Hello,

We fit out reception areas for a group of conference hotels. They want a wheeled humanoid reception robot: a head, a body and two arms with hands on a wheeled base. It greets guests, leads them to their room and hands over drinks. We expect to take 60 a year, and aim at EUR 55,000 each.

It should stand between 1.5 and 1.9 m tall, weigh no more than 110 kg, and pass doors with 700 mm clear width, arms down. There is no room to turn behind the counters, so it must come out sideways. Floors are tile and carpet, with up to 3 mm difference in level under the wheels, and ramps of 1 in 20, where it must stay put without power. It needs 1.2 m/s in empty corridors and 0.5 m/s among guests, where it must stop within half a metre.

Each hand carries 3 kg at 700 mm from the shoulder, and takes glasses and bottles up to 80 mm across. At low tables the robot lowers its shoulders by 300 mm and leans 30 degrees forward with both hands loaded. We will fit other hands later, so they must come off at a flange to ISO 9409-1-31.5-4-M5.

It runs for 3 hours at 400 W on average, on a 48 V supply that suits the hotels' chargers. It needs an emergency stop of category 1 (IEC 60204-1), on the robot and by radio. If power fails, body and arms must not drop, and a guest who is caught must be able to get free.

You build robots in small series. We won't pay for steel moulds, and we know that you have two fitters for the assembly.

Kind regards

## Design

**What the brief loads**

I start with a mass budget: base 42 kg, shank 8, thighs 5, hip 4, torso 10, each arm 8 and its gripper 1, head 2. That is about 90 kg. Three cases size the machine: an arm held out with 3 kg, a lowered and leaning body with both hands loaded, and a stop on a narrow base.

**Sideways out of the counter**

Two driven wheels with castors are cheapest, but can't move sideways. Four steered wheels can, with eight motors. Four mecanum wheels need only four, so the price aim decides for them.

The wheels are 127 mm across, on a track of 290 and a wheelbase of 440. Bought 200 W servos turn them at 1,400 degrees a second: 24.4 rad/s x 0.0635 m = 1.55 m/s. Their brakes hold 4 x 1.2 N m / 0.0635 m = 76 N along or across the robot. On a diagonal only two wheels hold, with 2 x 1.2 / (0.0635 x 0.707) = 53 N. On the ramp, 95 kg with its load pulls 95 x 9.81 / 20 = 47 N.

Four wheels on a stiff chassis would leave one in the air on uneven tiles, and mecanum steering needs all four. The rear axle therefore rocks between two rubber buffers of 500 N/mm, 70 mm from the pivot: 2 x 500 x 70² = 4,900 N m/rad, or 85 N m a degree. A rear wheel lifts at about 64 N m, or 0.75 degrees, which is 3.8 mm across the track.

**Lowering the body without tipping it**

A lifting column with a hip joint needs one drive fewer than a folding leg. But with the body lowered and leaning and the arms out at 700 mm, the forward moments add up to about 15.8 kg m. Over 95 kg that puts the weight 166 mm ahead of the middle. I allow 167: half the wheelbase, less a tenth of the height of the centre of gravity. The column leaves no margin.

A leg with ankle, knee and hip can set the hip back by nearly 100 mm, which brings the weight to about 140. It takes 40 degrees at the ankle, 105 at the knee and 95 at the hip, within ranges of 61, 151 and 104. The hip then carries 15.6 kg m x 9.81 = 153 N m, against a rated 178. All three joints use the same drive.

Driving both thighs would need two more large drives. For the price, only the left link is driven. The right one runs in ball bearings and takes almost no twist, so when the thigh lies back, the left one alone stops the body from leaning sideways. It is 7075, 16 mm thick, with two ribs that rise to 28 mm and leave a 16 mm lane for cables. I estimate 300 N m a degree, still to be tested. The right link is pocketed.

**Eighteen joints from four sizes**

Planetary gears are cheaper, but 5 arcmin of play at one shoulder moves the hand by 780 x 0.00145 = 1.1 mm, and seven joints add up. I use strain wave gears with crossed roller bearings, in hollow cartridges with frameless motors.

With the arm stretched to 780 mm, the shoulder carries 23 N m from the load and about 31 from arm and gripper, 54 in all. At the brief's 700 mm it is 48. Size 20 is rated at 52 and peaks at 107. At 180 degrees a second, 52 N m x 3.14 rad/s = 163 W, and the motor gives 250. Upper-arm twist and elbow take size 17, forearm and wrists size 14, and the leg size 32 with 120:1.

In the leg, eight M8 screws at 45 N m clamp the flexspline with about 23.4 kN each: 8 x 23.4 kN x 0.15 x 20 mm = 562 N m by friction, above the gear's peak of 459.

**Holding still, and letting go**

Every leg, waist and arm joint has a brake that sets without power. The leg's gives 4 x 120 = 480 N m. An arm has room only for a pin that drops into a star wheel. A rigid pin would trap a guest, so the wheel slips on its hub at 87, 45 or 19 N m, by size. The shoulder's wave spring is 0.5 mm thick, since one of 0.45 would slip at 63 N m, against 54 at full stretch, and friction can vary by more than that. At full reach the shoulder yields to a sideways push of 87 / 0.78 = 112 N plus the gear's friction. At the elbow it takes 87 / 0.335 = 260 N. A release button lifts the brakes of leg, waist and arms while the motor windings are shorted, so the body sinks slowly. That could crush a guest beneath it, so there must be two buttons, one to drive the leg slowly up and one down, with their own battery if the pack fails.

The stop button and a radio receiver act on a two-channel relay. The wheels ramp down at 0.6 m/s², the limbs lose power after 0.2 s, and the main contactor drops after 3 s.

**Hands for glasses**

A five-finger hand costs several drives. Two parallel fingers on 55 mm links open to 108 mm with one servo. At 5 N m each pad presses with 5 / (2 x 0.055) = 45 N when nearly shut, and with more when open. At a friction of 0.5 the pair holds 45 N, against 29 for 3 kg. A friction brake keeps the grip without power. The gripper's cup sits on the ISO flange, whose rim is 40 mm across and stands in a groove 6 mm deep and 15 wide. A flat face would serve only hands that centre in the 20 mm bore, and a rim 6 mm proud would bring the gripper against the other arm's elbow when the upper arm twists.

**Sixty a year without steel moulds**

Most of the frame is milled, turned or laser-cut from 6061, with 7075 at thighs and ankle. The milled pieces are mostly worked from both faces, with edge holes drilled in jigs. The chassis tub is 4 mm steel, laser-cut and folded. Most covers are printed in PETG, split at 0.6 mm seams, then sanded and painted. The deck and thigh covers are large and open, so they are vacuum-formed in ABS, with 5 and 4 degrees of draft.

Wheels, strain wave gears, motors, neck servos, battery, computers, lidars and cameras are bought.

**Cables through the joints**

Loops outside the arms would catch on guests. Power and bus run from board to board through the hollow shafts, with bores of 10 mm in the arms and 18 in the leg. A still, rounded bushing in each board is 0.4 narrower, so the leads bend over it and not over the turning tube. The arm's plugs don't pass the bore. The crimped contacts go through bare and click into their plugs afterwards.

**Assembly and service**

Each cartridge is built and tested on the bench. Then come the base, whose top plate brings ankle and shank with it, thighs and hip, torso frame, neck and head, arms, and last the torso shells. Whether two fitters can build 60 robots a year isn't shown: the hours for one must be worked out. Encoder rings are bonded, so a faulty cartridge is changed whole. To change the battery, the robot is hoisted by two eyes in its rear spine plate and set on stands, and the pack is lowered on its tray.

**Check against the brief**

- Height: met, 1,704 mm over the headset band, between 1,500 and 1,900.
- Mass: not shown, 90 kg budgeted against 110; it may come out some kilograms heavier. The leg's three drives have 9.6 kg of bought parts, which leaves only 7.4 of the 17 for shank, thighs and hip. The pieces must be added up. To be weighed.
- Doors: met, about 550 mm across the shoulders, and 632 over the grippers if they hang open, against 700.
- Sideways travel: met on tile, with mecanum wheels and a base 600 mm long against 700 at the doors. On carpet it is to be tested.
- Uneven floor and ramp: met when upright with the arms in, 3.8 mm against 3, and at worst 53 N against 47. Above 109 kg with load, the wheels need stronger brakes. With arms or load held out in front, the rear axle carries less, and in the full lean a wheel lifts at about 1.5 mm. With arms or load out it may drive on level floor only, and in the full lean not at all.
- Speed: met, 1.55 m/s against 1.2, but only upright and with a clear way.
- Among guests: met with arms in, 0.6 m/s against 0.5, and 0.3 m to stop against 0.5. Missed with an arm or load held out, where I limit it to 0.3 m/s. The controller draws arms and drinks in before it drives among guests or over uneven floor.
- Payload: 48 N m of 52 at the shoulder by the mass budget, too thin a margin to call met before the arm is weighed. The forearm twist and the first wrist axis can each see about 10.6 N m against a rated 10 (peak 36), so long holds are to be tested. The controller avoids poses that load either beyond 10.
- Reach and grip: met, about 780 mm against 700, and 108 mm against 80. On wet glass 3 kg needs a friction of 29 / 90 = 0.32, to be tested.
- Lowering and leaning: the ranges and the hip's 153 N m allow it; the tilting load on the waist's bearing and the clearance of the covers are to be tested.
- Flange: met, for hands that centre in its 20 mm bore or on its 40 mm rim. What reaches round the rim must be less than 70 mm across.
- Running time and supply: 48 V x 30 Ah / 400 W = 3.6 h; to be tested. Whether the hotels' chargers give the pack's 58.4 V must be asked of the buyer; if they don't, the pack must change.
- Stop, holding and release: missed for a guest caught under the body, and for a stop button within reach of someone who stands. For the release with two buttons, the size of its battery has to be worked out, and how the leg's drives run slowly on it past the open contactors. The rest is provided and to be tested, above all the shoulder's slip hub, which holds 87 N m against 54 at full stretch, so friction may fall by 38%. A guest must push the harder for it. An arm can sink by up to 0.6 degrees at a joint, 8 mm at the hand, before the pin catches one of the star wheel's six teeth. The neck has no brakes, so the head may nod.
- Price: not costed. Parts and fitters' hours must be added up against EUR 55,000. One driven thigh, four wheel motors, simple grippers and covers without steel moulds serve it.

Weak spots remain. The narrow track means that a sideways push of 90 x 9.81 x 0.145 / 1.37 = 93 N at the shoulder tips the robot. That is too little among guests, so steadiness is missed, and it is less than the 112 N at which a stretched arm yields. The track must grow to 490 mm, still within the shoulders' width, for 93 x 245 / 145 = 157 N. Tub, axle beam, top plate, deck and skirts have to be worked out anew for it, with the units on the tub's sides and the cables of the base. A push from front or rear then tips it sooner, at 90 x 9.81 x 0.22 / 1.37 = 142 N upright; a push test must show whether that is enough. In the full lean, 95 x 9.81 x 0.08 / 1.02 = 73 N from behind tips it. That is too little as well, so the wheelbase must grow too; how far has to be worked out against the 700 mm doors. The stop button sits only 250 mm above the floor, so the radio stop matters. A button within reach of someone who stands is missed. A second one must go on the torso, with a thin lead through leg and waist, and its place in the chest has to be worked out. Five leads of 3 mm already fill about 8 of the 9.6 mm in the waist's bushing, so the fit must be tried. The head touches the neck sleeve when nod and tilt are both near their ends, so the controller keeps them apart.

The model that follows doesn't have the wider track, the longer wheelbase, the second stop button and the new leg release yet. It can't be released until these are in and tested, together with the shoulder's slip hub and the flange's rim.

design.py (build123d, millimetres) builds the pieces and their assembly, and ends with product, the parts list, where each made piece names the folder of its shop programs. Part 1 of 5:

FILE: design.py
"""Wheeled humanoid reception robot: mecanum base, folding leg, torso, two seven-axis arms with grippers, and a head."""

import math
from bisect import bisect
from dataclasses import dataclass, replace
from functools import cache
from itertools import accumulate

from build123d import *


# Skeleton. The robot faces -Y, and its left side is +X.
ANKLE_Z, SHANK, THIGH = 270, 370, 368
KNEE_Z = ANKLE_Z + SHANK
HIP_Z = KNEE_Z + THIGH
WAIST_Z = 1076
SHOULDER_X, SHOULDER_Z = 225, 1370
UPPER_ARM, ELBOW_OFFSET, FOREARM, WRIST_DROP, WRIST_STEP, FLANGE_DROP = 335, 30, 120, 55, 75, 62
NECK_PITCH_Z, NECK_ROLL_Z, CROWN_Z = 1505, 1553, 1700

POSE = {"left": (0, -2, 1, 109, 0, 0, 0), "right": (37, -9, -8, 138, 0, -3, -6)}
ARM_RANGES = ((-178, 178), (-20, 200), (-178, 178), (-60, 145), (-178, 178), (-90, 90), (-60, 60))

# Fits and covers
LEAD_IN, SLIP, EASY, PRESS, BOND = 0.4, 0.05, 0.1, 0.02, 0.04  # SLIP: turned pilots that centre a shaft or a tool; EASY: the other spigots
CLOSE = 0.01  # play of the pilots that centre a strain wave gear, and of the sliding seat of its shaft's bearing: H6/h5
ARM_WALL, BODY_WALL, SEAM, BOSS_D = 2, 2.5, 0.6, 9
PITCH = {2.5: 0.45, 3: 0.5, 4: 0.7, 5: 0.8, 6: 1.0, 8: 1.25}
CLEARANCE = {2.5: 2.9, 3: 3.4, 4: 4.5, 5: 5.5, 6: 6.6, 8: 9}
SOCKET_HEAD = {2.5: 4.5, 3: 5.5, 4: 7, 5: 8.5, 6: 10, 8: 13}
BUTTON_HEAD = {3: (5.7, 1.65), 4: (7.6, 2.2), 5: (9.5, 2.75), 6: (10.5, 3.3)}
INSERT_LENGTH = {3: 6, 4: 8}


@dataclass(frozen=True)
class Core:
    """What the joint cartridges of one family share. Depths run from the output face to the rear."""

    name: str
    bearing: str
    shaft: float
    bearing_d: float
    bearing_w: float
    collar: float  # stops the inner rings
    lip: float  # stops the outer rings
    shaft_bore: float
    tube: float
    tube_wall: float
    seal_w: float
    groove: float  # for the circlip, DIN 471
    clip_t: float
    nose: float  # depth of the output bearing's fixed ring
    cavity: float  # depth of the room for the wave generator
    housing: float
    mount: float  # the face that bears on the link
    stack: float  # length of the motor's iron and magnets
    wall: float  # depth of the rear bearing, which stands inside the windings
    chamber: float
    board: float
    lid: float
    rim: float  # the housing's end, on which the lid's flange bears
    end: float
    span: float  # between the cheeks of a fork
    chamber_d: float
    chamber_wall: float
    tail_circle: float
    tail_screw: float
    post_d: float
    notch: float
    cable: float
    phase_pitch: float  # of the motor's three wires on the drive board
    phase_hole: float
    washer_t: float  # of the wave washer that preloads the bearings
    clip_edge: float  # of the shaft beyond the circlip's groove

    @property
    def seat(self):
        """The bore for an idler bearing's outer ring, N7."""
        return self.bearing_d - PRESS / 2


@dataclass(frozen=True)
class Size:
    """One size of joint cartridge."""

    name: str
    core: Core
    flange: float
    length: float  # of the reducer with its output bearing
    generator: float
    bolt_circle: float
    barrel: float
    stator: float
    rotor: float
    output: float
    output_circle: float
    output_screw: float
    ratio: int
    rated: float
    peak: float
    spring_t: float = 0  # of the wave spring in a pin brake's slip hub


# Joint cartridges
# The reducers are standard-length gear sets at their catalogue sizes, and the two largest reach over the motor's front bearing. Sizes 14 to 20 are hat-type units
# with their crossed roller bearing. Size 32 is a bare cup set, which the maker houses behind a bought crossed roller bearing.
ARM_CORE = Core("Arm", "6803", 17, 26, 5, 19.5, 23, 13, 12, 1, 3, 16.2, 1, 4, 10, 30.5, 33.5, 10, 44.5, 50.5, 58.9, 67, 68, 69.3, 70, 51, 1.5, 43, 2.5, 7, 18, 4, 8.4, 1.6, 0.3, 1.2)
LEG_CORE = Core("Leg", "6805", 25, 37, 7, 28.5, 33, 21, 20, 1, 5, 23.9, 1.2, 7.5, 40, 67, 73, 18, 89, 100, 121.4, 138, 140, 142, 144, 86, 3, 74, 3, 9, 38, 6, 12.4, 2.15, 0.4, 2.1)
S14 = Size("14", ARM_CORE, 70, 23.5, 35, 62, 54, 50, 36, 50, 40, 3, 100, 10, 36, 0.3)
S17 = Size("17", ARM_CORE, 80, 26.5, 42, 72, 64, 60, 42, 58, 46, 4, 100, 31, 70, 0.4)
S20 = Size("20", ARM_CORE, 90, 29, 50, 82, 74, 70, 50, 68, 56, 4, 100, 52, 107, 0.5)
S32 = Size("32", LEG_CORE, 110, 64.5, 80, 100, 92, 85, 58, 76, 55, 8, 120, 178, 459)
ROLLER_RING_W, SPLINE_W, GEAR_PILOT, CUP_BOSS, CUP_CIRCLE = 22.5, 20, 90, (52, 4.5), 40  # size 32: output bearing, circular spline, flexspline
CUP_BOSS_HOLES = 8  # in that flexspline's boss, as the gear set is sold; the output has as many, each between two of them
PILOT_H, GEAR_PILOT_H, SPIGOT_H, AIR_GAP, END_TURNS, SHAFT_FLAT, DOWEL_D, DOWEL_H = 2, 3, 2.5, 0.4, 3.5, 0.7, 3, 2.5
WASHER_GAP, WAVES, WAVE_BITE = 1, 3, 0.1  # room of a bearing's wave washer; wave springs are drawn that far into both their seats
BALL_ROW = (2, 0.7)  # width and depth of a bearing's track
CORD, CORD_GROOVE, TUBE_SEAL_W = 1, (1.4, 0.75), 2  # O-rings of the flanges, with width and depth of their grooves; the lip seal on the wire tube
TUBE_BUSH, RING_STEP = (1, 4), 0.6  # wall and length of the wire tube's rear bush; the shoulder for its encoder ring
STAR, SOLENOID, BRAKE_R, BRAKE_ANGLE, RECESS_D, RELIEF_W = (36, 1.2, 6), (10, 5, 15), 20.3, -48, 38, 8.2  # pin brake: diameter, thickness, teeth; diameter, from, to
SLIP_HUB = (26, 0.6, 0.4, 0.8, 0.4)  # diameter of the friction faces; thickness of flange, pressure plate, spring's room and rim
BOARD_T, ENCODER_GAP, TAIL_ANGLE, PLUG_ANGLE, LEAD_ANGLE, LEAD_D = 1.6, 4.4, 45, 105, 225, 4.5
LEAD_WELL, BOARD_PAD = (7, 11), (3.2, 7, 2.5, 2)  # diameter and depth of a slanting lead's hole; a pad's bore, diameter, free and squeezed thickness
PEG_D, PEG_BACK, PEGS = 3, 4.6, {8: (-2.35, 2.35), 10: (-3.85, 3.85)}  # Molex Micro-Fit 3.0 sockets; those with fewer pins have one peg
ARM_SOCKET_H, ARM_PLUG_WAY, ARM_CORES_WAY = 4.4, 14, 11  # Molex Micro-Fit 3.0, one row of four: height of socket 43650 beside its catch; room across plug 43645, and across its cores
LATCH_WAY, LATCH_REACH = 9, 33.5  # room across that plug's latch, and where it ends from the joint's axis
BUS_SOCKETS = ((-35, (8.5, 7.5)), (180 - PLUG_ANGLE, (7.8, -17.2)))  # direction and mouth of an arm board's two JST GH sockets
HEAVY_CABLE, WHEEL_CABLE, ARM_CABLE, LIGHT_CABLE, COAX, CABLE_BEND, SOCKET_H = 6, 5, 4, 3, 1.4, 3.3, 3  # cable diameters, and their bends in diameters
SLACK_R, LOOM_R = 2.2, 2.6  # how far leads lie from the middle of an arm's hollow shaft, and of the trunk
SLACK_ANGLE, LEAD_TURN, COAX_TURN = 30, 5, (-3, -4.5, 1.6)  # where the chain lies in that shaft's mouth; the corners by which chain and coax swing wide into it
LEG_LANES, LEG_TURN = (-4.5, 3.3), (-4.5, -2)  # where chain and trunk lie in a leg's hollow shaft, toward its notch, and the corner by which the chain swings in

# Base
WHEEL_D, WHEEL_W, TRACK, WHEELBASE, ROLLERS, ROLLER_D, ROLLER_L = 127, 58, 290, 440, 9, 22, 60
BASE_W, BASE_FRONT, BASE_REAR, BASE_CORNER = 350, -310, 290, 58
DECK_EDGE_Z, DECK_Z, DECK_ROUND, DECK_DRAFT, DECK_INSET, DECK_WALL = 165, 228, 38, 5, 2, 3
SKIRT_Z, BAND_Z, SKIRT_INSET, SKIRT_WALL, FASCIA_HALF, ARCH_Y = 45, 134, 2, 3, 111, 148
LENS_Z, LENS_H, LENS_X, LENS_REACH = 147, 14, 108, 62
WELL_HALF, WELL_Z = 72, 204
COWL_FOOT, COWL_TOP, COWL_R, COWL_FRONT, COWL_REAR, COWL_ROUND = 116, 92, 58, -266, 112, 7
DECK_OPENING = (100, -260, 100)  # half width, front, rear
STOP_AT, POWER_AT = (108, 218), (82, 147)
RELEASE_X = -28
TUB_T, TUB_HALF, TUB_FLOOR, TUB_TOP, TUB_FLANGE, TUB_FRONT, TUB_REAR, TUB_BEND = 4, 108, 20, 174, 150, -265, 170, 4
TOP_T, TOP_REAR, BULKHEAD_T, BULKHEAD_Y = 8, 262, 12, 156
PIVOT_Z, PIVOT_D, PIVOT_BLOCK, PIVOT_L, AXLE_W, BEAM_T, BEAM_BEND = 127, 20, 44, 64, 80, 8, 16
BUFFER, AXLE_STOP = (30, 18, 70), (6, 15, 82)  # diameter, height and distance from the pivot
DRIVE_D, DRIVE_L, DRIVE_PILOT, DRIVE_CIRCLE, DRIVE_SHAFT, DRIVE_REACH, DRIVE_KEY = 70, 78, 44, 58, 15, 46, 5
BATTERY, HATCH_PLAY, TRAY = (176, 326, 144), 4, (196, 372)
BATTERY_Y, REAR_LIDAR, POWER_BOARD_Y, LIGHT_BOARD = -16, (220, 20), 146, (44, 18)  # rear lidar: place, spacers
PLUG_WAY = (-104, 90, 56, 88)  # the hand's way to the battery's plugs: y, z, width, height
LIDAR_Y, LIDAR_Z, LIDAR_SIDE, LIDAR_WEB = -272, 90, 58, (-234, 44)  # the front lidar's foot; place and width of its bracket's web
FASCIA_PANEL, PANE_HALF, PANE_T, PANE_LEDGE = (57, 162, 72, 93, 2), 78, 2, 4  # the sunk panel: bottom, top, half widths below and above its chamfers, depth

# Leg
CHEEK_T, CHEEK_R, CHEEK_FOOT = 16, 50, 70
SHANK_HALF, SHANK_R, SHANK_DEPTH, SHANK_FACET = 69, 59, 52, (20, 11)
FRAME_T, FRAME_HALF, FRAME_RIB, HIP_HORN = 44, 44, 6, (30, 36, 30)  # horns: reach, inner half width, foot
AERIAL_AT = (26, 117)
RECEIVER, RECEIVER_Z, RECEIVER_LEAD = (36, 26, 14), 100, (9, 70)
THIGH_R, THIGH_WAIST, THIGH_SCOOP, THIGH_EDGE, THIGH_T, THIGH_BOSS, THIGH_DRAFT, THIGH_WALL = 58, 44, (270, 150), 3.5, 16, 46, 4, 2.4
THIGH_RIBS = (44, 28, 8, 37)  # the driven link's two: start from each axis, height, inner and outer edge
THIGH_ROWS = ((-58, 58, 36), (40, 57.5, 42), (110, 56.5, 50), (200, 52, 55), (290, 53, 55), (426, 58, 50))  # along the link, half depth, height
HIP_HALF, HIP_R, HIP_TOP, HIP_ROUND, HIP_FACET, WAIST_PLATE = 69, 58.5, 70, 9, (80, -14), (124, 111, 12)  # facet: radius and top of its arch

# Torso rows: height, half width, front, back, half width of the flat front, half depth of the flat side, rounding
TORSO_ROWS = (
    (1080, 101, 70, 66, 72, 36, 12), (1084, 108, 75, 71, 75, 40, 12), (1092, 112, 81, 77, 77, 43, 12), (1108, 114, 89, 84, 79, 45, 12),
    (1190, 121, 98, 90, 85, 47, 12), (1258, 129, 100, 93, 92, 48, 13), (1288, 139, 101, 93, 97, 46, 15), (1314, 152, 102, 92, 101, 40, 20),
    (1345, 154, 102, 90, 101, 54, 28), (1372, 154, 100, 86, 98, 60, 34), (1398, 154, 89, 78, 94, 52, 36), (1420, 152, 71, 66, 88, 30, 36),
    (1431, 134, 58, 58, 74, 20, 32), (1445, 98, 38, 46, 52, 12, 24), (1456, 58, 16, 30, 30, 6, 14))
CHEST_HALF, SOCKET_R, COLLAR_D = 157, 56, 95
BELLY_FACET = (-89.5, 1112, 34)  # the chamfer under the flat front: y and z of its crease, and its slope
PANEL = (120, 90, 1355, 1196, 14, 2)  # top and bottom width, top and bottom height, corner, thickness
PANEL_Y, GRILLE_Z, GRILLE_Y, SPEAKER_Z, FLANK_HOLE = -97, 1196, -20, 1222, (4, -54, 1165)  # the hole in the left flank: diameter, y, z
SPINE_HALF, SPINE_T, BLOCK_HALF, RING_T, BRIDGE_Z, BRIDGE_T = 46, 4, 60, 20, 1414, 10
HOIST_EYE = (16, 76, 1392)  # diameter, x and z of the two that take shackles once the back shell is off
COMPUTER, COMPUTER_Z, TORSO_BOARD_Z, FAN, FAN_Z = (112, 112, 40), 1228, 1368, (80, 15, 71.5, 10), 1340  # fan: side, depth, holes, spacers

# Neck and head
SERVO_D, SERVO_L, SERVO_CIRCLE, HORN_D, HORN_CIRCLE, BRACKET_T, BRACKET_BEND = 44, 44, 34, 28, 19, 4, 4
PITCH_SERVO_X, HEAD_PLATE_T = -20, 4
SLEEVE = ((1424, 46.5), (1450, 45.5), (1480, 44), (1505, 45.5), (1528, 49.5))  # height, radius
HEAD_ROWS = ((1486, 17, -71, -42), (1492, 30, -77, -27), (1500, 42, -82, -2), (1510, 52, -85, 28), (1530, 64, -89, 62), (1555, 72, -91, 80), (1585, 76, -93, 89), (CROWN_Z, 77, -92, 93))  # height, half width, front, back
HEAD_DOME = 88
FACE_EDGE = ((0, -77, 1492), (26, -73, 1498), (48, -64, 1523), (62, -56, 1565), (67, -50, 1612), (59, -42, 1654), (36, -45, 1678), (0, -51, 1685))  # left half
NECK_EDGE = ((0, -62, 1486), (24, -57, 1489), (45, -44, 1503), (58, -25, 1519), (63, -4, 1529), (55, 24, 1527), (32, 45, 1524), (0, 53, 1523))
FACE_BACK, BROW, EYE, DEPTH_EYE = -36.6, (2, 0.7), (30, 1618, 13), (23, 1651, 7)  # eyes: half spacing, height, window
DEPTH_LENS_Y = (-80.5, -76.5)  # the middle lens and the outer two stand in their windows, just under the skin

# Arm
YOKE_FACE, YOKE_HUB, YOKE_CHEEK, YOKE_R, YOKE_HALF, YOKE_BASE = 78, (72, 16), (35, 23, 8), 44, 54, 51
YOKE_ROWS = ((-76, YOKE_BASE, YOKE_BASE, 2), (-62, 50, 52, 2.2), (-34, 45, 53.5, 3.8), (YOKE_R, YOKE_R, YOKE_HALF, 6))  # place, half height, half depth, fullness
YOKE_DISC, ELBOW_DIMPLE, FOREARM_SLOT, WRIST_HOLES, RELIEF = 52, 12, (14, 2.4, -108), (3, 28), 0.6  # disc and marks on the covers, and their height or depth
BARREL_R, BARREL_HALF, ARM_R, SHOULDER_FOOT, SHOULDER_RING = 50, 34, 44, 46, 22
BAND_D, BAND_TOP, BAND_BOTTOM, BAND_FLOOR, TWIST_DROP, COLLAR_SEAM = 90, 72, 112, 6, 122, 150
TUBE_D, TUBE_WALL, TUBE_SEAT, PLUG_T, PLUG_RIM, ELBOW_NECK, ELBOW_RING = 70, 2, 66.6, 16, 2, 78, 22
ELBOW_R, ELBOW_HALF, ELBOW_WIDE, WEDGE = 43, 32, 49, 48
SOCKET_TOP, SOCKET_STEP, SOCKET_D, ELBOW_CHEEK, FOREARM_PANEL = 48, 72, 78, (29, 16, 6), 24
FOREARM_ROWS = ((-119.6, 45, 45, 2), (-95, 45.5, 44.5, 2.2), (-60, 47.5, 43.2, 2.6), (-30, 48.2, 42.8, 2.8), (10, 48.2, 42.8, 2.8))  # height, half width, half depth, fullness
WRIST_HUB, WRIST_CHEEK, EAR_R, EAR_HALF = (78, 12), (25, 15.5, 6), 33, 48.5
FORK_ROWS = ((-EAR_R, EAR_R, EAR_HALF, 6), (20, 34.5, EAR_HALF, 4.2), (38, 42, 48, 2.3), (54.6, 45, 45.3, 2))  # height, half width, half depth, fullness
BLOCK_X, BLOCK_Y, BLOCK_R, BLOCK_RING = 40.3, 34, 38.5, 20  # the block runs 0.7 clear of each stirrup ear
STIRRUP_D, STIRRUP_H, STIRRUP_EAR, STIRRUP_BOSS = 90, 22, (27, 18, 6), (50, 6)
TOOL_CIRCLE, TOOL_PILOT, TOOL_DOWEL, TOOL_RIM = 31.5, 20, 5, (40, 70, 6)  # ISO 9409-1-31.5-4-M5; diameters of the rim and of the groove round it, and its depth

# Gripper: heights from the tool flange
CUP_D, CUP_L, CUP_WALL, CUP_FLOOR, PALM_DROP = 64, 46, 2, 5, 48
PALM_HALF, PALM_GAP, PALM_END, PIN_D, PLAY = 20, 16, 92, 4, 0.2
INNER_PIVOT, OUTER_PIVOT, LINK, LINK_ANGLE, KNUCKLE = (13, -69), (30, -57), 55, 38, (32, 13)
INNER_HALF, OUTER_HALF, TONGUE_HALF, FINGER_HALF, FINGER_L, EYE_R, PAD = 9, 13, 5, 10, 54, 5.5, (20, 42, 2)
GEAR_MODULE, GEAR_TEETH, GEAR_W, GEAR_BACKLASH, GEAR_PIN, PINION_X = 1, 26, 6.8, 0.1, 7.5, 4
GRIP_RANGE = (-26, 52)  # from 108 open to shut


# ---------------------------------------------------------------- shapes and features

X, Y, Z = Vector(1, 0, 0), Vector(0, 1, 0), Vector(0, 0, 1)
CUT = Mode.SUBTRACT
LOW = (Align.CENTER, Align.CENTER, Align.MIN)
SIDES = (1, -1)
UPRIGHT = Plane(origin=(0, 0, 0), x_dir=Z, z_dir=Y)


def facing(point, way, x_way=None):
    """The place at a point whose Z points that way."""
    return Plane(origin=point, x_dir=x_way, z_dir=way).location


def polar(r, angle):
    return r * math.cos(math.radians(angle)), r * math.sin(math.radians(angle))


def circle_of(d, count, start=0, z=0):
    return tuple(Pos(*polar(d / 2, start + 360 * k / count), z) for k in range(count))


def radial(r, angles, z=0):
    return tuple(facing((*polar(r, a), z), (*polar(1, a), 0)) for a in angles)


def chamfered(profile):
    """Corners (diameter, z) or (diameter, z, chamfer) of a turned piece, as plain (radius, z) points."""
    corners, points = [Vector(p[0] / 2, p[1]) for p in profile], []
    for k, p in enumerate(profile):
        here, beside = corners[k], (corners[k - 1], corners[(k + 1) % len(corners)])
        points += [here + (other - here).normalized() * p[2] for other in beside] if len(p) > 2 else [here]
    return [(p.X, p.Y) for p in points]


def turned(*profile):
    """A solid of revolution about Z."""
    return Solid.revolve(Face(Wire.make_polygon([(r, 0, z) for r, z in chamfered(profile)])), 360, Axis.Z)


def rod(d, z0, z1):
    return Solid.make_cylinder(d / 2, abs(z1 - z0), Plane.XY.offset(min(z0, z1)))


def ring(bore, d, z0, z1):
    return turned((bore, z0), (d, z0), (d, z1), (bore, z1))


def brick(xs, ys, zs):
    return Solid.make_box(*(abs(b - a) for a, b in (xs, ys, zs)), Plane((min(xs), min(ys), min(zs))))


def drum(r, half, edge):
    """A barrel about Z with rounded edges."""
    barrel = Rot(0, 0, 130) * rod(2 * r, -half, half)
    return barrel.fillet(edge, barrel.edges().filter_by(GeomType.CIRCLE))


def belt(*wheels):
    """The outline that runs anticlockwise round circles (x, y, r): r is negative at a hollow and left out at a sharp corner."""
    wheels = [(Vector(w[0], w[1]), w[2] if len(w) > 2 else 0) for w in wheels]
    normals = []
    for (a, ra), (b, rb) in zip(wheels, wheels[1:] + wheels[:1]):
        normals.append(math.atan2((b - a).Y, (b - a).X) + math.acos((rb - ra) / (b - a).length))
    edges = []
    for k, (centre, r) in enumerate(wheels):
        def touch(angle, centre=centre, r=r):
            return centre - Vector(math.cos(angle), math.sin(angle)) * r
        before, after = normals[k - 1], normals[k]
        sweep = (after - before) % math.tau if r > 0 else -((before - after) % math.tau)
        if r:
            edges.append(Edge.make_three_point_arc(touch(before), touch(before + sweep / 2), touch(after)))
        edges.append(Edge.make_line(touch(after), touch(after, *wheels[(k + 1) % len(wheels)])))
    return Face(Wire(edges))


def prism(face, plane, start, end):
    return Solid.extrude(plane.offset(start) * face, plane.z_dir * (end - start))


def bore(d, depth, places=(Location(),)):
    """Sinks a seat with a lead-in chamfer from each place."""
    with Locations(*places):
        add(turned((0, 0), (d + 2 * LEAD_IN, 0), (d, -LEAD_IN), (d, -depth), (0, -depth)), mode=CUT)


def holes(d, z0, z1, places=(Location(),)):
    with Locations(*places):
        add(rod(d, z0, z1), mode=CUT)


@dataclass(frozen=True)
class Screws:
    """Screws of one size. Each seat lies under a head, with Z away from the work; grip is what they pass before the thread begins."""

    kind: str
    d: float
    length: float
    grip: float
    seats: tuple

    @property
    def name(self):
        return f"{self.kind} screw M{self.d}x{self.length}"

    def at(self, *places):
        return replace(self, seats=tuple(place * seat for place in places for seat in self.seats))

    def only(self, *picked):
        return replace(self, seats=tuple(self.seats[k] for k in picked))


def pass_holes(screws, sink=0):
    """Clearance holes, with countersinks, or with counterbores that reach sink above the seats."""
    d, top = CLEARANCE[screws.d], 2.24 * screws.d
    if screws.kind == "Countersunk":
        head = [(0, sink), (top, sink)] * bool(sink) + [(0, 0)] * (not sink) + [(top, 0), (d, -(top - d) / 2)]
    elif sink:
        wide = math.ceil(2 * (BUTTON_HEAD[screws.d][0] if screws.kind == "Button" else SOCKET_HEAD[screws.d]) + 1) / 2
        head = [(0, sink), (wide, sink), (wide, 0), (d, 0)]
    else:
        head = [(0, 0), (d, 0)]
    with Locations(*screws.seats):
        add(turned(*head, (d, -screws.grip), (0, -screws.grip)), mode=CUT)


def tap_holes(screws, through=0):
    """Tapped holes, at the major diameter: blind with the tap drill's run-on, or through a wall that thick."""
    d, pitch, top = screws.d, PITCH[screws.d], -screws.grip
    thread = -math.ceil(2 * (screws.length + 1.6 * pitch)) / 2
    floor = thread - math.ceil(4 * pitch) / 2
    with Locations(*screws.seats):
        add(rod(d, top, top - through) if through else turned((0, top), (d, top), (d, thread), (d - pitch, thread), (d - pitch, floor), (0, floor)), mode=CUT)


def insert_holes(screws):
    holes(screws.d + 1, -screws.grip, -screws.grip - INSERT_LENGTH[screws.d] - 2, screws.seats)


def dowels(d, length, grip, seats):
    """Parallel pins that stand grip high in the piece that they clock."""
    return Screws("Pin", d, length, grip, tuple(seats))


def slip_holes(pins, play=0.03):
    holes(pins.d + play, 0, -pins.grip, pins.seats)


def press_holes(pins):
    d, floor = pins.d - 0.03, -pins.length - 1
    with Locations(*pins.seats):
        add(turned((0, -pins.grip), (d, -pins.grip), (d, floor), (0, floor - 0.3 * d)), mode=CUT)


def bosses(screws, reach=80, d=BOSS_D):
    """Posts that run from the frame out through a cover's wall."""
    return [seat * rod(d, -screws.grip, reach) for seat in screws.seats]


def insert_bosses(screws, reach, d=BOSS_D):
    return [seat * rod(d, -screws.grip, -screws.grip - reach) for seat in screws.seats]


def sockets(d, places):
    """The collars of keyed sockets on a bought unit."""
    add([place * ring(d, d + 2, -1, SOCKET_H) for place in places])


def half_of(shell, plane):
    """The part of a shell on the plane's front side, less half a seam."""
    with BuildPart() as half:
        add(shell)
        add(plane * brick((-2000, 2000), (-2000, 2000), (-2000, SEAM / 2)), mode=CUT)
    return half.part


def oval(x, y0, y1, z0, z1, n, mid, slope=0.0):
    """A section across X: y0 to y1 wide at height mid, z0 to z1 high. n is 2 for an ellipse and grows toward a square; slope is its draft."""
    y, half, edges = (y0 + y1) / 2, (y1 - y0) / 2, []
    for high in (z1 - mid, z0 - mid):
        lean = min(slope * abs(high), 0.6 * half)
        turns = [k * math.pi / 200 for k in range(201)]
        rise = [abs(math.sin(t)) ** (2 / n) if 0 < k < 200 else 0 for k, t in enumerate(turns)]
        fine = [(y + (half - lean * r) * math.copysign(abs(math.cos(t)) ** (2 / n), math.cos(t)), mid + high * r) for t, r in zip(turns, rise)]
        run = [0, *accumulate(math.dist(a, b) for a, b in zip(fine, fine[1:]))]
        spots = [(bisect(run, s := run[-1] * k / 12) - 1, s) for k in range(1, 12)]
        between = [[a + (b - a) * (s - run[i]) / (run[i + 1] - run[i]) for a, b in zip(fine[i], fine[i + 1])] for i, s in spots]
        ways = [Vector(0, -lean, way * high).normalized() * (run[-1] / 12) for way in SIDES]
        edges.append(Edge.make_spline([Vector(x, *p) for p in (fine[0], *between, fine[-1])], ways, parameters=list(range(13)), scale=False))
    return Wire(edges)


def closing(row, depth, how):
    """Rows that close an end over depth: as a "dome", or about the section's Z as a soft "barrel" or a flat-faced "disc"."""
    x, y0, y1, z0, z1, n, mid = row
    y, rows = (y0 + y1) / 2, []
    for f in (0.12, 0.2, 0.3, 0.4, 0.5, 0.6, 0.7, 0.8, 0.87, 0.93, 0.97, 0.99, 1):
        fz = {"dome": f, "barrel": 1 - (1 - f) ** 2 * 1.05, "disc": 1 - (1 - f) ** 4 * 1.3}[how]
        rows.append((x + depth * (1 - math.sqrt(1 - f * f)), y + (y0 - y) * f, y + (y1 - y) * f, mid + (z0 - mid) * fz, mid + (z1 - mid) * fz, n, mid))
    return rows


def eased(rows, count):
    """So many rows at even steps, on curves that pass through the given ones and never overshoot them."""
    steps = [math.hypot(b[0] - a[0], max(abs(v - u) for u, v in zip(a[1:5], b[1:5]))) for a, b in zip(rows, rows[1:])]
    rates = [[(v - u) / h for u, v in zip(a, b)] for a, b, h in zip(rows, rows[1:], steps)]
    slopes = [rates[0], *([2 * p * q / (p + q) if p * q > 0 else 0 for p, q in zip(a, b)] for a, b in zip(rates, rates[1:])), rates[-1]]
    out = []
    for i in range(count):
        s, k = i * sum(steps) / (count - 1), 0
        while k < len(steps) - 1 and s > steps[k]:
            s, k = s - steps[k], k + 1
        t, h = s / steps[k], steps[k]
        out.append([(1 + 2 * t) * (1 - t) ** 2 * a + t * (1 - t) ** 2 * h * p + t * t * (3 - 2 * t) * b + t * t * (t - 1) * h * q
                    for a, b, p, q in zip(rows[k], rows[k + 1], slopes[k], slopes[k + 1])])
    return out


def across(rows, k, i):
    """How much wider than a wall is thick its cut through row k is, in column i."""
    a, b = rows[max(k - 1, 0)], rows[min(k + 1, len(rows) - 1)]
    return math.hypot(1, (b[i] - a[i]) / (b[0] - a[0]))


def sculpted(rows, count, wall=0.0, start=None, end=None, draft=0.0, at=UPRIGHT):
    """A smooth body through oval rows, or with wall the room inside it. start and end are (depth, how), flat at depth 0; an end without one is open."""
    rows = [(r[0], *(r[i] + wall * across(rows, k, i) * (1 if i % 2 else -1) for i in range(1, 5)), *r[5:]) for k, r in enumerate(rows)]
    for way, how in ((1, start), (-1, end)):
        first, *rest = rows[::way]
        first = (first[0] + way * (wall if how else -bool(wall)), *first[1:])
        rows = ((closing(first, way * (how[0] - wall), how[1]) if how and how[0] else [first]) + rest)[::way]
    return Solid.make_loft([at * oval(*row, math.tan(math.radians(draft))) for row in eased(rows, count)])


# ---------------------------------------------------------------- joint cartridges
# The output face is z = 0, the body lies toward -Z, and the cable notch looks along +X.

def flange_screws(size):
    """Hold reducer, front plate and housing to the link."""
    leg = size.core is LEG_CORE
    d, length, seat, count = (4, 70, 11.5, 16) if leg else (3, 30, 10, 6)
    return Screws("Socket", d, length, size.core.mount - seat, circle_of(size.bolt_circle, count, 180 / count, -seat))


def cartridge_screws(size):
    """Keep the cartridge together on the bench."""
    d, length = (4, 60) if size.core is LEG_CORE else (3, 25)
    seat = size.core.mount - 0.3 - length
    return Screws("Socket", d, length, size.core.housing - seat, circle_of(size.bolt_circle, 2, 0, -seat))


def flange_holes(size, z0, z1):
    screws = flange_screws(size)
    holes(CLEARANCE[screws.d], z0, z1, [Pos(seat.position.X, seat.position.Y) for seat in screws.seats + cartridge_screws(size).seats])


def tail_screws(core, lidded=True):
    """Draw the lid onto the housing's rim, or hold the drive board where there is no lid. A leg's go into the posts of its brake."""
    length = {("Arm", True): 12, ("Arm", False): 6, ("Leg", True): 25}[core.name, lidded]
    seat = core.end - core.tail_screw - 0.2 if lidded else core.board + BOARD_T
    return Screws("Socket", core.tail_screw, length, seat - core.board, tuple(p * Rot(180, 0, 0) for p in circle_of(core.tail_circle, 3, TAIL_ANGLE, -seat)))


CUP_BOSS_SCREWS = Screws("Socket", 8, 14, CUP_BOSS[1], tuple(p * Rot(180, 0, 0) for p in circle_of(CUP_CIRCLE, CUP_BOSS_HOLES, 0, -ROLLER_RING_W - CUP_BOSS[1])))
# The leg brake's screws end 2 inside the housing's wall, and 2.5 from the windings.
BRAKE_SCREWS = Screws("Socket", 3, 20, 14.5, tuple(p * Rot(180, 0, 0) for p in circle_of(LEG_CORE.tail_circle, 6, TAIL_ANGLE + 30, -LEG_CORE.chamber - 14.5)))
BRAKE_PLACE = Pos(*polar(BRAKE_R, BRAKE_ANGLE), -ARM_CORE.chamber)
RELIEFS = ((BRAKE_ANGLE + 31, TAIL_ANGLE - 20), (TAIL_ANGLE + 20, TAIL_ANGLE + 100), (TAIL_ANGLE + 140, TAIL_ANGLE + 220))  # under an arm's board, from and to
RELIEF_R = (ARM_CORE.chamber_d - RELIEF_W) / 2 - 0.2


def output_places(size, z=0):
    count, start = (CUP_BOSS_HOLES, 180 / CUP_BOSS_HOLES) if size.core is LEG_CORE else (6, 0)
    return circle_of(size.output_circle, count, start, z)


def output_screws(size, grip, kind="Socket"):
    """Hold the next link to the output."""
    length = next(n for n in (8, 10, 12, 16, 20, 25) if n >= grip + 1.4 * size.output_screw)
    return Screws(kind, size.output_screw, length, grip, output_places(size, grip))


def output_depth(size):
    return min(3 * size.output_screw, 15 if size.core is LEG_CORE else size.core.cavity - 1)


def dowel_place(size):
    return Pos(0, size.output_circle / 2)


def lead_place(core):
    """Where the motor's lead meets the drive board."""
    return Pos(*polar(core.tail_circle / 2 - 1, LEAD_ANGLE))


def lead_start(size, inward=0):
    """Where it leaves the winding, outside the rotor's rim."""
    return Pos(*polar(max(size.core.tail_circle / 2 - 1, size.rotor / 2 + 3) - inward, LEAD_ANGLE))


def lead_slants(size):
    """A large rotor covers the board's phase holes: the lead then runs inward behind the housing's wall."""
    return size.rotor > size.core.tail_circle - 2


def winding_room(size, z0, z1):
    return ring(size.rotor - 4, size.stator - 3, z0, z1)


def hub_depth(core):
    return core.housing - core.bearing_w - 1 - core.seal_w


def generator_hub(core):
    """Front and rear face of the wave generator's hub, between the circlip and the end of the shaft's flat."""
    return shaft_ends(core)[0] - core.clip_edge - core.clip_t - 0.1, -hub_depth(core) + 1


def stack_ends(core):
    return -core.wall + 0.5 + core.stack, -core.wall + 0.5


def flatted(d, play, z0, z1):
    """A shaft's end with its driving flat."""
    return rod(d + play, z0, z1) - brick((d / 2 - SHAFT_FLAT + play, 30), (-30, 30), (z0, z1))


def output_seat(size, screws, sink=0, depth=PILOT_H + 0.5, turn=Location()):
    """On a link that lies on the output, from z = 0 up: pilot bore, dowel hole and screw holes."""
    bore(size.core.seat, depth, [Rot(180, 0, 0)])
    holes(DOWEL_D + 0.1, 0, DOWEL_H + 0.5, [turn * dowel_place(size)])
    pass_holes(screws.at(turn), sink)


def cartridge_seat(size, place, depth):
    """In a link that carries a cartridge: the bore for its barrel and the tapped bolt circle."""
    bore(size.barrel, depth, [place * Pos(0, 0, -size.core.mount)])
    tap_holes(flange_screws(size).at(place))


def housing_profile(size):
    """The rear bearing is the fixed one: its outer ring is bonded against the lip."""
    c = size.core
    tail, seat = c.chamber_d + 2 * c.chamber_wall, c.bearing_d + BOND / 2
    barrel, end = size.barrel - EASY, -c.wall - LEAD_WELL[1] - 1.5
    step = [(barrel, end, LEAD_IN), (tail, end)] if tail < size.barrel else []
    floor = [(c.chamber_d, -c.chamber)] if c is LEG_CORE else [(c.chamber_d, -c.board), (RECESS_D, -c.board), (RECESS_D, -c.chamber)]
    return [(size.stator + BOND, -c.housing, LEAD_IN), (size.flange, -c.housing, LEAD_IN), (size.flange, -c.mount, LEAD_IN), (barrel, -c.mount), *step,
            (min(tail, barrel), -c.rim, 0.2), (c.chamber_d, -c.rim, 0.3), *floor, (c.lip, -c.chamber), (c.lip, -c.wall - c.bearing_w),
            (seat, -c.wall - c.bearing_w), (seat, -c.wall, LEAD_IN), (size.stator - 3, -c.wall), (size.stator - 3, -c.wall + 0.5), (size.stator + BOND, -c.wall + 0.5)]


def make_motor_housing(size):
    c, screws = size.core, flange_screws(size)
    with BuildPart() as housing:
        add(turned(*housing_profile(size)))
        add(winding_room(size, -c.wall, -c.wall - END_TURNS), mode=CUT)
        holes(CLEARANCE[screws.d], -c.housing, -c.mount, circle_of(size.bolt_circle, len(screws.seats), 180 / len(screws.seats)))
        tap_holes(cartridge_screws(size), c.mount - c.housing)
        if c is LEG_CORE:
            tap_holes(BRAKE_SCREWS, c.chamber - c.wall - END_TURNS)
        else:  # what stands between the reliefs carries the board and guides the brake's pin
            with BuildSketch(Plane.XY.offset(-c.chamber)):
                for start, end in RELIEFS:
                    SlotArc(Edge.make_three_point_arc(*[polar(RELIEF_R, a) for a in (start, (start + end) / 2, end)]), RELIEF_W)
            extrude(amount=c.chamber - c.board, mode=CUT)
            holes(SOLENOID[0] - 1.8, 0, -SOLENOID[1], [BRAKE_PLACE])
            holes(SOLENOID[0] + EASY, -SOLENOID[1], c.chamber - c.board, [BRAKE_PLACE])
            tap_holes(tail_screws(c))
        if lead_slants(size):
            holes(LEAD_WELL[0], -c.wall, -c.wall - LEAD_WELL[1], [lead_start(size, 1)])
        else:
            holes(LEAD_D, -c.wall, -c.chamber, [lead_start(size)])
        add(brick((c.chamber_d / 3, size.flange), (-c.notch / 2, c.notch / 2), (-c.board - BOARD_T / 2, -c.rim)), mode=CUT)
    return housing.part


def plate_pilot(size):
    return GEAR_PILOT if size.core is LEG_CORE else size.output + 2


def cord_groove(size, face, way):
    """For the O-ring between a gear's pilot and its bolt circle."""
    middle, (wide, deep) = plate_pilot(size) + 2 + CORD, CORD_GROOVE
    return ring(middle - wide, middle + wide, face, face + way * deep)


def make_o_ring(size):
    with BuildPart() as cord:
        Torus((plate_pilot(size) + 2 + CORD) / 2, CORD / 2)
    return cord.part


def wave_spring(bore_d, d, thick, z0, z1):
    """A waved ring between two faces."""
    low, rise = min(z0, z1) - WAVE_BITE, abs(z1 - z0) + 2 * WAVE_BITE - thick
    rims = [Edge.make_spline([(*polar(across_d / 2, a), low + rise * (1 + polar(1, WAVES * a)[0]) / 2) for a in range(0, 360, 10)], periodic=True) for across_d in (bore_d, d)]
    return Solid.extrude(Face.make_surface_from_curves(*rims), Z * thick)


def front_plate_profile(size):
    """The front bearing slides in its seat, against a wave washer."""
    c = size.core
    nose, pilot, seat, slide = -hub_depth(c), -size.length + GEAR_PILOT_H, -c.housing + c.bearing_w, c.bearing_d + CLOSE
    hub = (c.bearing_d + 5, nose, LEAD_IN) if nose > pilot else (size.generator + 5, nose)  # the smallest plate is dished round its wave generator
    front, rear = plate_pilot(size) - CLOSE, size.stator + BOND - CLOSE
    return [(c.bearing_d - 2, nose, LEAD_IN), hub, (hub[0], pilot), (front, pilot, 0.3), (front, -size.length),
            (size.flange, -size.length, 0.3), (size.flange, -c.housing, 0.3), (rear, -c.housing), (rear, -c.housing - SPIGOT_H, 0.3),
            (slide, -c.housing - SPIGOT_H, LEAD_IN), (slide, seat), (c.lip - 1, seat), (c.lip - 1, seat + 1), (c.bearing_d - 2, seat + 1)]


def recess_floor(core):
    """In the front plate, 1 clear of the windings."""
    return stack_ends(core)[0] + END_TURNS + 1


def make_front_plate(size):
    c = size.core
    with BuildPart() as plate:
        add(turned(*front_plate_profile(size)))
        add(winding_room(size, recess_floor(c), -c.housing - SPIGOT_H), mode=CUT)
        if c is LEG_CORE:  # the pilot stands round the flexspline's lip
            add(ring(c.bearing_d + 5, size.generator + 4, -size.length + GEAR_PILOT_H, -size.length + 1), mode=CUT)
        flange_holes(size, -size.length, -c.housing)
    return plate.part


def make_preload_washer(core):
    seat = -core.housing + core.bearing_w
    with BuildPart() as washer:
        add(wave_spring(core.lip - 1, core.bearing_d - 0.4, core.washer_t, seat, seat - WASHER_GAP))
    return washer.part


def gear_housing_ends():
    return -ROLLER_RING_W + GEAR_PILOT_H, -S32.length + SPLINE_W - GEAR_PILOT_H


def gear_housing_profile():
    front, rear = gear_housing_ends()
    return [(GEAR_PILOT, front, 0.3), (S32.flange, front, LEAD_IN), (S32.flange, rear, LEAD_IN), (GEAR_PILOT, rear, 0.3)]


def make_gear_housing():
    """One bore centres the output bearing and the circular spline of a leg joint."""
    with BuildPart() as housing:
        add(turned(*gear_housing_profile()))
        flange_holes(S32, 0, -S32.length)
    return housing.part


def shaft_ends(core):
    return -core.cavity - 0.5, -core.board + 2.9


def shaft_profile(core):
    """Its bore takes a lip seal in front, and the wire tube's bush behind."""
    (front, rear), collar = shaft_ends(core), -core.housing - WASHER_GAP
    seat, (wall, length) = core.shaft + 0.01, TUBE_BUSH
    bush = core.tube + 2 * wall
    return [(core.shaft_bore, front - TUBE_SEAL_W), (bush, front - TUBE_SEAL_W), (bush, front, 0.3), (seat, front, 0.3), (seat, collar), (core.collar, collar, 0.3),
            (core.collar, -core.wall, 0.3), (seat, -core.wall), (seat, rear, 0.3), (bush, rear, 0.3), (bush, rear + length), (core.shaft_bore, rear + length)]


def clip_grooves(core):
    """Diameter, outer and inner wall: for the wave generator, and on a leg for the fixed bearing."""
    front, rear, wide = generator_hub(core)[0], -core.wall - core.bearing_w, core.clip_t + 0.1
    return [(core.groove, front + wide, front)] + [(core.groove, rear - wide, rear)] * (core is LEG_CORE)


def make_rotor_shaft(core):
    front, rear = shaft_ends(core)
    with BuildPart() as shaft:
        add(turned(*shaft_profile(core)))
        add([ring(groove, core.collar, *walls) for groove, *walls in clip_grooves(core)], mode=CUT)
        for ends in ((front, generator_hub(core)[1]), (-core.chamber - 0.5, rear)):  # flats drive the wave generator and the brake
            add(brick((core.shaft / 2 - SHAFT_FLAT, 30), (-30, 30), ends), mode=CUT)
    return shaft.part


def make_circlip(core):
    groove, _, face = clip_grooves(core)[0]
    with BuildPart() as clip:
        with BuildSketch(Plane.XY.offset(face)):
            with Locations((-0.4, 0)):
                Circle(groove / 2 + 2.2)
            Circle(groove / 2, mode=CUT)
            Rectangle(groove, 2, align=(Align.MIN, Align.CENTER), mode=CUT)
        extrude(amount=core.clip_t)
    return clip.part


def wire_tube_profile(core):
    bore_d, seat, shoulder, end = core.tube - 2 * core.tube_wall, core.tube - RING_STEP, -core.board + 2.7, -core.board + 1.2
    journal = core.tube - 0.06
    return [(bore_d, PILOT_H, 0.5), (core.tube + 2, PILOT_H, 0.2), (core.tube + 2, PILOT_H - 1), (core.tube + 0.03, PILOT_H - 1), (core.tube + 0.03, -core.cavity),
            (journal, -core.cavity - 0.5), (journal, shoulder), (seat, shoulder), (seat, end, 0.2), (bore_d, end, 0.3)]


def make_wire_tube(core):
    """Keeps the harness off the fast shaft, and carries the output's encoder ring. It is pressed into the output up to its collar, and its far end runs in a bush."""
    with BuildPart() as tube:
        add(turned(*wire_tube_profile(core)))
    return tube.part


def make_tube_bush(core):
    (wall, length), rear = TUBE_BUSH, shaft_ends(core)[1]
    with BuildPart() as bush:
        add(turned((core.tube, rear), (core.tube + 2 * wall + 0.04, rear), (core.tube + 2 * wall + 0.04, rear + length, 0.3), (core.tube, rear + length, 0.3)))
    return bush.part

def make_tube_seal(core):
    """Shuts the gear's grease out of the gap between shaft and wire tube."""
    z, d, lip = shaft_ends(core)[0], core.tube + 2 * TUBE_BUSH[0] + 0.15, core.tube - 0.25
    with BuildPart() as seal:
        add(turned((lip, z - 0.5), (core.tube + 0.6, z), (d, z), (d, z - TUBE_SEAL_W, 0.2), (core.tube + 0.6, z - TUBE_SEAL_W), (lip, z - 0.9)))
    return seal.part


def make_board_grommet(core):
    """Stands still in the board and is narrower than the wire tube, so that the leads bend over its round mouth and never over the tube's turning edge."""
    hole, z = board_sizes(core)[1], -core.board
    throat = core.tube - 2 * core.tube_wall - 0.4
    mouth = z - BOARD_T - 0.3 * (core is LEG_CORE)  # an arm's is flush with the board, since the inner plug lies over it
    with BuildPart() as grommet:
        add(turned((throat, z + 0.7, 0.2), (hole + 1, z + 0.7), (hole + 1, z), (hole + 0.06, z), (hole + 0.06, mouth), (throat, mouth)))
        fillet(grommet.edges().group_by(Axis.Z)[0].sort_by(SortBy.RADIUS)[0], 2)
    return grommet.part


def post_ends(core):
    """The lid's posts stop short of the board, and press on it only through their pads."""
    return -core.board - BOARD_T - BOARD_PAD[3]


def make_board_pad():
    with BuildPart() as pad:
        add(ring(*BOARD_PAD[:2], 0, BOARD_PAD[2]))
    return pad.part


def lid_profile(core):
    """An arm's stub floats in its bearing, so that the fork's width is free; a leg's has a collar, against which the thigh link is clamped."""
    top, stub = post_ends(core), -core.span - core.bearing_w
    spigot, flange, journal = core.chamber_d - SLIP, core.chamber_d + 2 * core.chamber_wall - EASY, core.shaft - 0.01
    root = [(core.collar, -core.end), (core.collar, -core.span), (journal, -core.span)] if core is LEG_CORE else [(journal, -core.end)]
    return [(0, top), (spigot, top, LEAD_IN), (spigot, -core.rim), (flange, -core.rim), (flange, -core.end, 0.3), *root, (journal, stub, LEAD_IN), (0, stub)]


def stub_screw(core):
    return Screws("Socket", 6, 12, 3, (facing((0, 0, -core.span - core.bearing_w - 3), -Z),))


def make_joint_lid(core):
    """Closes the board's chamber, and carries the bearing of the fork's second cheek. Its flange bears on the housing, and its three posts centre it in the bore."""
    screws, top = tail_screws(core), post_ends(core)
    inner, outer = core.collar / 2 + 0.5, core.chamber_d / 2 - 3.5
    with BuildPart() as lid:
        add(turned(*lid_profile(core)))
        with BuildSketch(Plane.XY.offset(top)):
            Circle(core.chamber_d)
            with PolarLocations(core.tail_circle / 2 + 4, 3, TAIL_ANGLE):
                SlotCenterToCenter(8, core.post_d, mode=CUT)
        extrude(amount=-(core.lid + top), mode=CUT)
        with BuildSketch(Plane.XY.offset(-core.lid)):  # window over the inner plug
            with PolarLocations((inner + outer) / 2, 1, PLUG_ANGLE):
                RectangleRounded(outer - inner, core.chamber_d / 2.6, 4.5)
        extrude(amount=core.lid - core.end, mode=CUT)
        pass_holes(screws, core.end + screws.seats[0].position.Z)
        if core is LEG_CORE:
            tap_holes(stub_screw(core), core.span + core.bearing_w - core.lid)
        else:
            with BuildSketch(Plane.XY.offset(-core.lid)):  # notch for the outer plug's latch
                with Locations((core.chamber_d / 2 + core.chamber_wall, 0)):
                    SlotOverall(2 * LATCH_WAY, LATCH_WAY)
            extrude(amount=core.lid - core.end, mode=CUT)
            with BuildSketch(Plane.XY.offset(-core.lid)):  # groove for the inner plug's latch
                with PolarLocations(inner, 1, PLUG_ANGLE):
                    SlotOverall(2 * LATCH_WAY, LATCH_WAY)
            extrude(amount=core.lid - core.rim, mode=CUT)
    return lid.part


def board_sizes(core):
    return core.chamber_d - 0.6, core.tube + 2


def socket_pegs(mouth, angle, pins):
    return [Pos(mouth) * Rot(0, 0, angle) * Pos(-PEG_BACK, side) for side in PEGS.get(pins, (0,))]


def outlet_radius(core):
    return CABLE_BEND * core.cable + (4 if core is LEG_CORE else 0.6)


def drive_sockets(core):
    """Direction and mouth of a drive board's inlet, at the notch, and of its outlet, toward the hollow shaft."""
    return (0, (core.chamber_d / 2 - (1 if core is ARM_CORE else 5), 0)), (180 - PLUG_ANGLE, polar(outlet_radius(core), -PLUG_ANGLE))


def make_drive_board(core):
    d, hole = board_sizes(core)
    with BuildPart() as board:
        with BuildSketch():
            Circle(d / 2)
            Circle(hole / 2, mode=CUT)
            with PolarLocations(core.tail_circle / 2, 3, -TAIL_ANGLE):
                Circle(core.tail_screw / 2 + 0.1, mode=CUT)
            with Locations(*[Rot(0, 0, -LEAD_ANGLE) * Pos(core.tail_circle / 2 - 1, k * core.phase_pitch) for k in (-1, 0, 1)]):
                Circle(core.phase_hole / 2, mode=CUT)
            with Locations(*[peg for angle, mouth in drive_sockets(core) for peg in socket_pegs(mouth, angle, 8)]):  # one row of four has the pegs of two
                Circle(PEG_D / 2, mode=CUT)
            if core is ARM_CORE:  # the brake's solenoid stands in this notch
                with PolarLocations(BRAKE_R + 5, 1, -BRAKE_ANGLE):
                    SlotCenterToCenter(10, SOLENOID[0] + 0.6, mode=CUT)
        extrude(amount=BOARD_T)
    return board.part


def make_reducer_ring(size):
    """Outer ring of the crossed roller bearing, with the flexspline."""
    c, step = size.core, -size.length + GEAR_PILOT_H + 0.5
    with BuildPart() as fixed:
        add(turned((size.output + 0.2, -c.nose), (size.flange, -c.nose, LEAD_IN), (size.flange, -size.length), (plate_pilot(size), -size.length, 0.3),
                   (plate_pilot(size), step), (size.output + 0.2, step)))
        add(cord_groove(size, -size.length, 1), mode=CUT)
        pass_holes(flange_screws(size), size.length)
        pass_holes(cartridge_screws(size), size.length)
    return fixed.part


def output_face(size):
    """The corners of an output from its bore to its rim: the seat of the wire tube's collar, and the pilot."""
    c = size.core
    return [(c.tube, PILOT_H - 1), (c.tube + 2.2, PILOT_H - 1), (c.tube + 2.2, PILOT_H), (c.seat - SLIP, PILOT_H, LEAD_IN), (c.seat - SLIP, 0), (size.output, 0, LEAD_IN)]


def output_holes(size):
    holes(size.output_screw, 0, -output_depth(size), output_places(size))
    add(dowel_place(size) * rod(DOWEL_D, 0, DOWEL_H))


def make_reducer_output(size):
    """Inner ring of the crossed roller bearing, with the circular spline, the pilot and its dowel."""
    c, rear = size.core, -size.length + GEAR_PILOT_H + 0.5
    with BuildPart() as output:
        add(turned(*output_face(size), (size.output, rear), (size.generator + 0.2, rear, LEAD_IN), (size.generator + 0.2, -c.cavity), (c.tube, -c.cavity)))
        output_holes(size)
    return output.part


def make_roller_ring(outer):
    """The crossed roller bearing of a leg joint; its inner ring is the output."""
    face, gap = gear_housing_ends()[0], S32.output + 0.2
    with BuildPart() as race:
        if outer:
            add(turned((gap, -LEG_CORE.nose), (S32.flange, -LEG_CORE.nose, 1.5), (S32.flange, face), (GEAR_PILOT - CLOSE, face),
                       (GEAR_PILOT - CLOSE, -ROLLER_RING_W, 0.3), (gap, -ROLLER_RING_W)))
            add(cord_groove(S32, face, 1), mode=CUT)
            for screws in (flange_screws(S32), cartridge_screws(S32)):
                pass_holes(screws, ROLLER_RING_W)
        else:
            add(turned(*output_face(S32), (S32.output, -ROLLER_RING_W), (LEG_CORE.tube + 6, -ROLLER_RING_W), (LEG_CORE.tube + 6, -ROLLER_RING_W - 3, LEAD_IN), (LEG_CORE.tube, -ROLLER_RING_W - 3)))
            output_holes(S32)
            holes(CUP_BOSS_SCREWS.d, -CUP_BOSS_SCREWS.grip, -CUP_BOSS_SCREWS.length - 2, CUP_BOSS_SCREWS.seats)
    return race.part


def make_circular_spline():
    front, face, step, teeth = -S32.length + SPLINE_W, gear_housing_ends()[1], -S32.length + GEAR_PILOT_H + 0.5, S32.generator + 2.4
    with BuildPart() as spline:
        add(turned((teeth, front, LEAD_IN), (GEAR_PILOT - CLOSE, front, 0.3), (GEAR_PILOT - CLOSE, face), (S32.flange, face), (S32.flange, -S32.length),
                   (GEAR_PILOT, -S32.length, 0.3), (GEAR_PILOT, step), (teeth, step)))
        add([cord_groove(S32, face, -1), cord_groove(S32, -S32.length, 1)], mode=CUT)
        flange_holes(S32, 0, -S32.length)
    return spline.part


def make_flexspline():
    (boss, thick), front, inner, lip = CUP_BOSS, -ROLLER_RING_W, S32.generator + 0.2, -S32.length + 1.5
    with BuildPart() as cup:
        add(turned((LEG_CORE.tube + 6 + CLOSE, front, LEAD_IN), (boss, front), (boss, front - 2), (inner + 2, front - 2, 1), (inner + 2, lip), (inner, lip),
                   (inner, front - 3, 0.4), (boss + 2, front - 3), (boss + 2, front - thick), (LEG_CORE.tube + 6 + CLOSE, front - thick)))
        pass_holes(CUP_BOSS_SCREWS)
    return cup.part


def make_wave_generator(size):
    c = size.core
    front, rear = generator_hub(c)
    with BuildPart() as generator:
        if c is LEG_CORE:  # dished round the front bearing
            lip = -size.length + 2
            add(turned((0, front), (c.bearing_d + 10, front), (size.generator, lip + 12), (size.generator, lip), (c.bearing_d + 12, lip), (c.bearing_d + 8, rear), (0, rear)))
        else:
            add(turned((0, front), (size.generator, front, LEAD_IN), (size.generator, rear), (0, rear)))
        add(flatted(c.shaft, 0.01 + BOND / 2, front, rear), mode=CUT)
    return generator.part


def make_stator(size):
    (front, rear), gap, turns = stack_ends(size.core), size.rotor + 2 * AIR_GAP, size.stator - 4
    with BuildPart() as stator:
        add(turned((gap, front + END_TURNS), (turns, front + END_TURNS, 1), (turns, front), (size.stator, front), (size.stator, rear, LEAD_IN),
                   (turns, rear), (turns, rear - END_TURNS, 1), (gap, rear - END_TURNS)))
    return stator.part


def make_rotor(size):
    with BuildPart() as rotor:
        add(ring(size.core.collar + BOND, size.rotor, *stack_ends(size.core)))
    return rotor.part


def make_bearing_ring(core, outer):
    split, middle = core.collar + (0.4 if core is ARM_CORE else 0.3), core.bearing_w / 2
    wide, deep = BALL_ROW
    with BuildPart() as race:
        if outer:
            add(turned((split + 0.5, 0), (core.bearing_d, 0, 0.3), (core.bearing_d, core.bearing_w, 0.3), (split + 0.5, core.bearing_w)))
            add(ring(split - 2 * deep + SLIP, split + 1, middle - wide / 2, middle + wide / 2))
        else:
            add(turned((core.shaft, 0, 0.3), (split, 0), (split, core.bearing_w), (core.shaft, core.bearing_w, 0.3)))
            add(ring(split - 2 * deep, split + 1, middle - (wide + SLIP) / 2, middle + (wide + SLIP) / 2), mode=CUT)
    return race.part


def make_oil_seal(core):
    z, d, w = -hub_depth(core), core.bearing_d - 2, core.seal_w
    with BuildPart() as seal:
        add(turned((core.shaft - 0.2, z - 1), (core.shaft + 2, z), (d + 0.05, z), (d + 0.05, z - w, 0.3), (core.shaft + 2, z - w), (core.shaft - 0.2, z - 1.5)))
    return seal.part


def make_leg_brake():
    """Field core, coil, springs and armature; its tapped posts carry the board."""
    core = LEG_CORE
    front, rear, hub = -core.chamber, -core.board + ENCODER_GAP, core.shaft + 6
    with BuildPart() as brake:
        add(turned((hub, front), (core.chamber_d - 0.1, front, LEAD_IN), (core.chamber_d - 0.1, rear), (hub, rear)))
        add(rod(core.tail_circle - 7, front - 1, front - 3.2), mode=CUT)
        with PolarLocations(core.tail_circle / 2, 3, TAIL_ANGLE):
            add(rod(core.post_d - 1.5, rear, -core.board))
        holes(core.tail_screw, -core.board, -core.board + 10, circle_of(core.tail_circle, 3, TAIL_ANGLE))
        pass_holes(BRAKE_SCREWS, 5)
        holes(LEAD_D, front, rear, [lead_place(core)])
    return brake.part


def make_leg_brake_disc():
    core, front = LEG_CORE, -LEG_CORE.chamber
    with BuildPart() as disc:
        add(rod(core.shaft + 5, front - 0.5, front - 5))
        add(rod(core.tail_circle - 8, front - 1.1, front - 3.1))
        add(flatted(core.shaft, 0.03, front, front - 5), mode=CUT)
    return disc.part


def slip_faces():
    """Where flange, star wheel, pressure plate, spring and rim of a slip hub begin, and where it ends."""
    _, flange, plate, spring, rim = SLIP_HUB
    return [-ARM_CORE.chamber - depth for depth in accumulate((0.3, flange, STAR[1], plate, spring, rim))]


def make_arm_brake():
    """A solenoid with its pin drawn back, as it is under power; without, a spring sets the pin's head between the star wheel's teeth."""
    (d, front, rear), tip = SOLENOID, slip_faces()[2] + ARM_CORE.chamber - 0.7
    with BuildPart() as solenoid:
        with Locations(BRAKE_PLACE):
            add(turned((0, tip), (d - 2, tip, 0.3), (d - 2, -front), (d, -front), (d, -rear, 0.3), (0, -rear)))
    return solenoid.part


def make_arm_brake_hub():
    """Is driven by the shaft's flat, and holds the fixed bearing's inner ring against its collar. A flat on its sleeve drives the pressure plate."""
    c, d = ARM_CORE, SLIP_HUB[0]
    (flange, star, plate, _, rim, end), neck = slip_faces(), -c.wall - c.bearing_w
    with BuildPart() as hub:
        add(turned((0, neck), (c.collar, neck), (c.collar, flange), (d, flange), (d, star), (c.collar, star), (c.collar, rim), (d, rim), (d, end), (0, end)))
        add(brick((c.collar / 2 - SHAFT_FLAT, d), (-d, d), (plate, rim)), mode=CUT)
        add([rod(c.shaft + 0.03, neck, -c.chamber - 0.7), flatted(c.shaft, 0.03, neck, end)], mode=CUT)
    return hub.part


def make_arm_brake_disc():
    """The star wheel is lined on both faces and free to turn on the hub: only friction drives it."""
    (d, thick, teeth), front = STAR, slip_faces()[1]
    with BuildPart() as star:
        with BuildSketch(Plane.XY.offset(front)):
            Circle(d / 2)
            Circle((ARM_CORE.collar + SLIP) / 2, mode=CUT)
            with PolarLocations(BRAKE_R, teeth):
                Circle(SOLENOID[0] / 2 + 2, mode=CUT)
        extrude(amount=-thick)
    return star.part


def make_arm_brake_plate():
    with BuildPart() as plate:
        add(rod(SLIP_HUB[0], *slip_faces()[2:4]))
        add(flatted(ARM_CORE.collar, SLIP, *slip_faces()[2:4]), mode=CUT)
    return plate.part


def make_brake_spring(size):
    """Bent by 0.45, it presses with 23, 55 or 108 N in sizes 14, 17 and 20. Two faces at 11.5 radius and a friction of 0.35 then slip at 19, 45 or 87 N m
    on the joint: over the gear's rated torque, and under its peak."""
    with BuildPart() as spring:
        add(wave_spring(ARM_CORE.collar + 0.5, SLIP_HUB[0] - 0.4, size.spring_t, *slip_faces()[3:5]))
    return spring.part


def make_rotor_encoder_ring(core):
    """An arm's ring also holds the slip hub against the fixed bearing."""
    z, inner, bore_d = -core.board, core.tube + 11, core.shaft + 0.01 + BOND
    front = slip_faces()[-1] if core is ARM_CORE else z + 7
    with BuildPart() as wheel:
        add(turned((bore_d, front), (core.shaft + 5, front), (core.shaft + 5, z + 4), (inner + 6, z + 4), (inner + 6, z + 1.5), (inner, z + 1.5), (inner, z + 2.9), (bore_d, z + 2.9)))
    return wheel.part


def make_output_encoder_ring(core):
    with BuildPart() as wheel:
        add(ring(core.tube - RING_STEP + BOND / 2, core.tube + 10, -core.board + 2.7, -core.board + 1.5))
    return wheel.part


def make_screw(kind, d, length):
    with BuildPart() as screw:
        if kind == "Countersunk":
            head, top = [(0, 0), (2.24 * d, 0), (d, -0.62 * d)], 0
        elif kind == "Button":
            wide, top = BUTTON_HEAD[d]
            head = [(0, top), (0.75 * d, top), (wide, 0.25), (wide, 0), (d, 0)]
        else:
            head, top = [(0, d), (SOCKET_HEAD[d], d, 0.1 * d), (SOCKET_HEAD[d], 0), (d, 0)], d
        add(turned(*head, (d, -length, 0.12 * d), (0, -length)))
        with BuildSketch(Plane.XY.offset(top)):
            RegularPolygon(0.33 * d, 6, major_radius=False)
        extrude(amount=-0.4 * d, mode=CUT)
    return screw.part


def make_lock_nut():
    with BuildPart() as nut:
        with BuildSketch():
            RegularPolygon(5, 6, major_radius=False)
        extrude(amount=5.2)
        add(turned((0, 5.2), (9.4, 5.2), (8, 7), (0, 7)))
        holes(6, 0, 7)
    return nut.part


def make_insert(d):
    with BuildPart() as insert:
        add(ring(d, d + 1, 0, -INSERT_LENGTH[d]))
    return insert.part
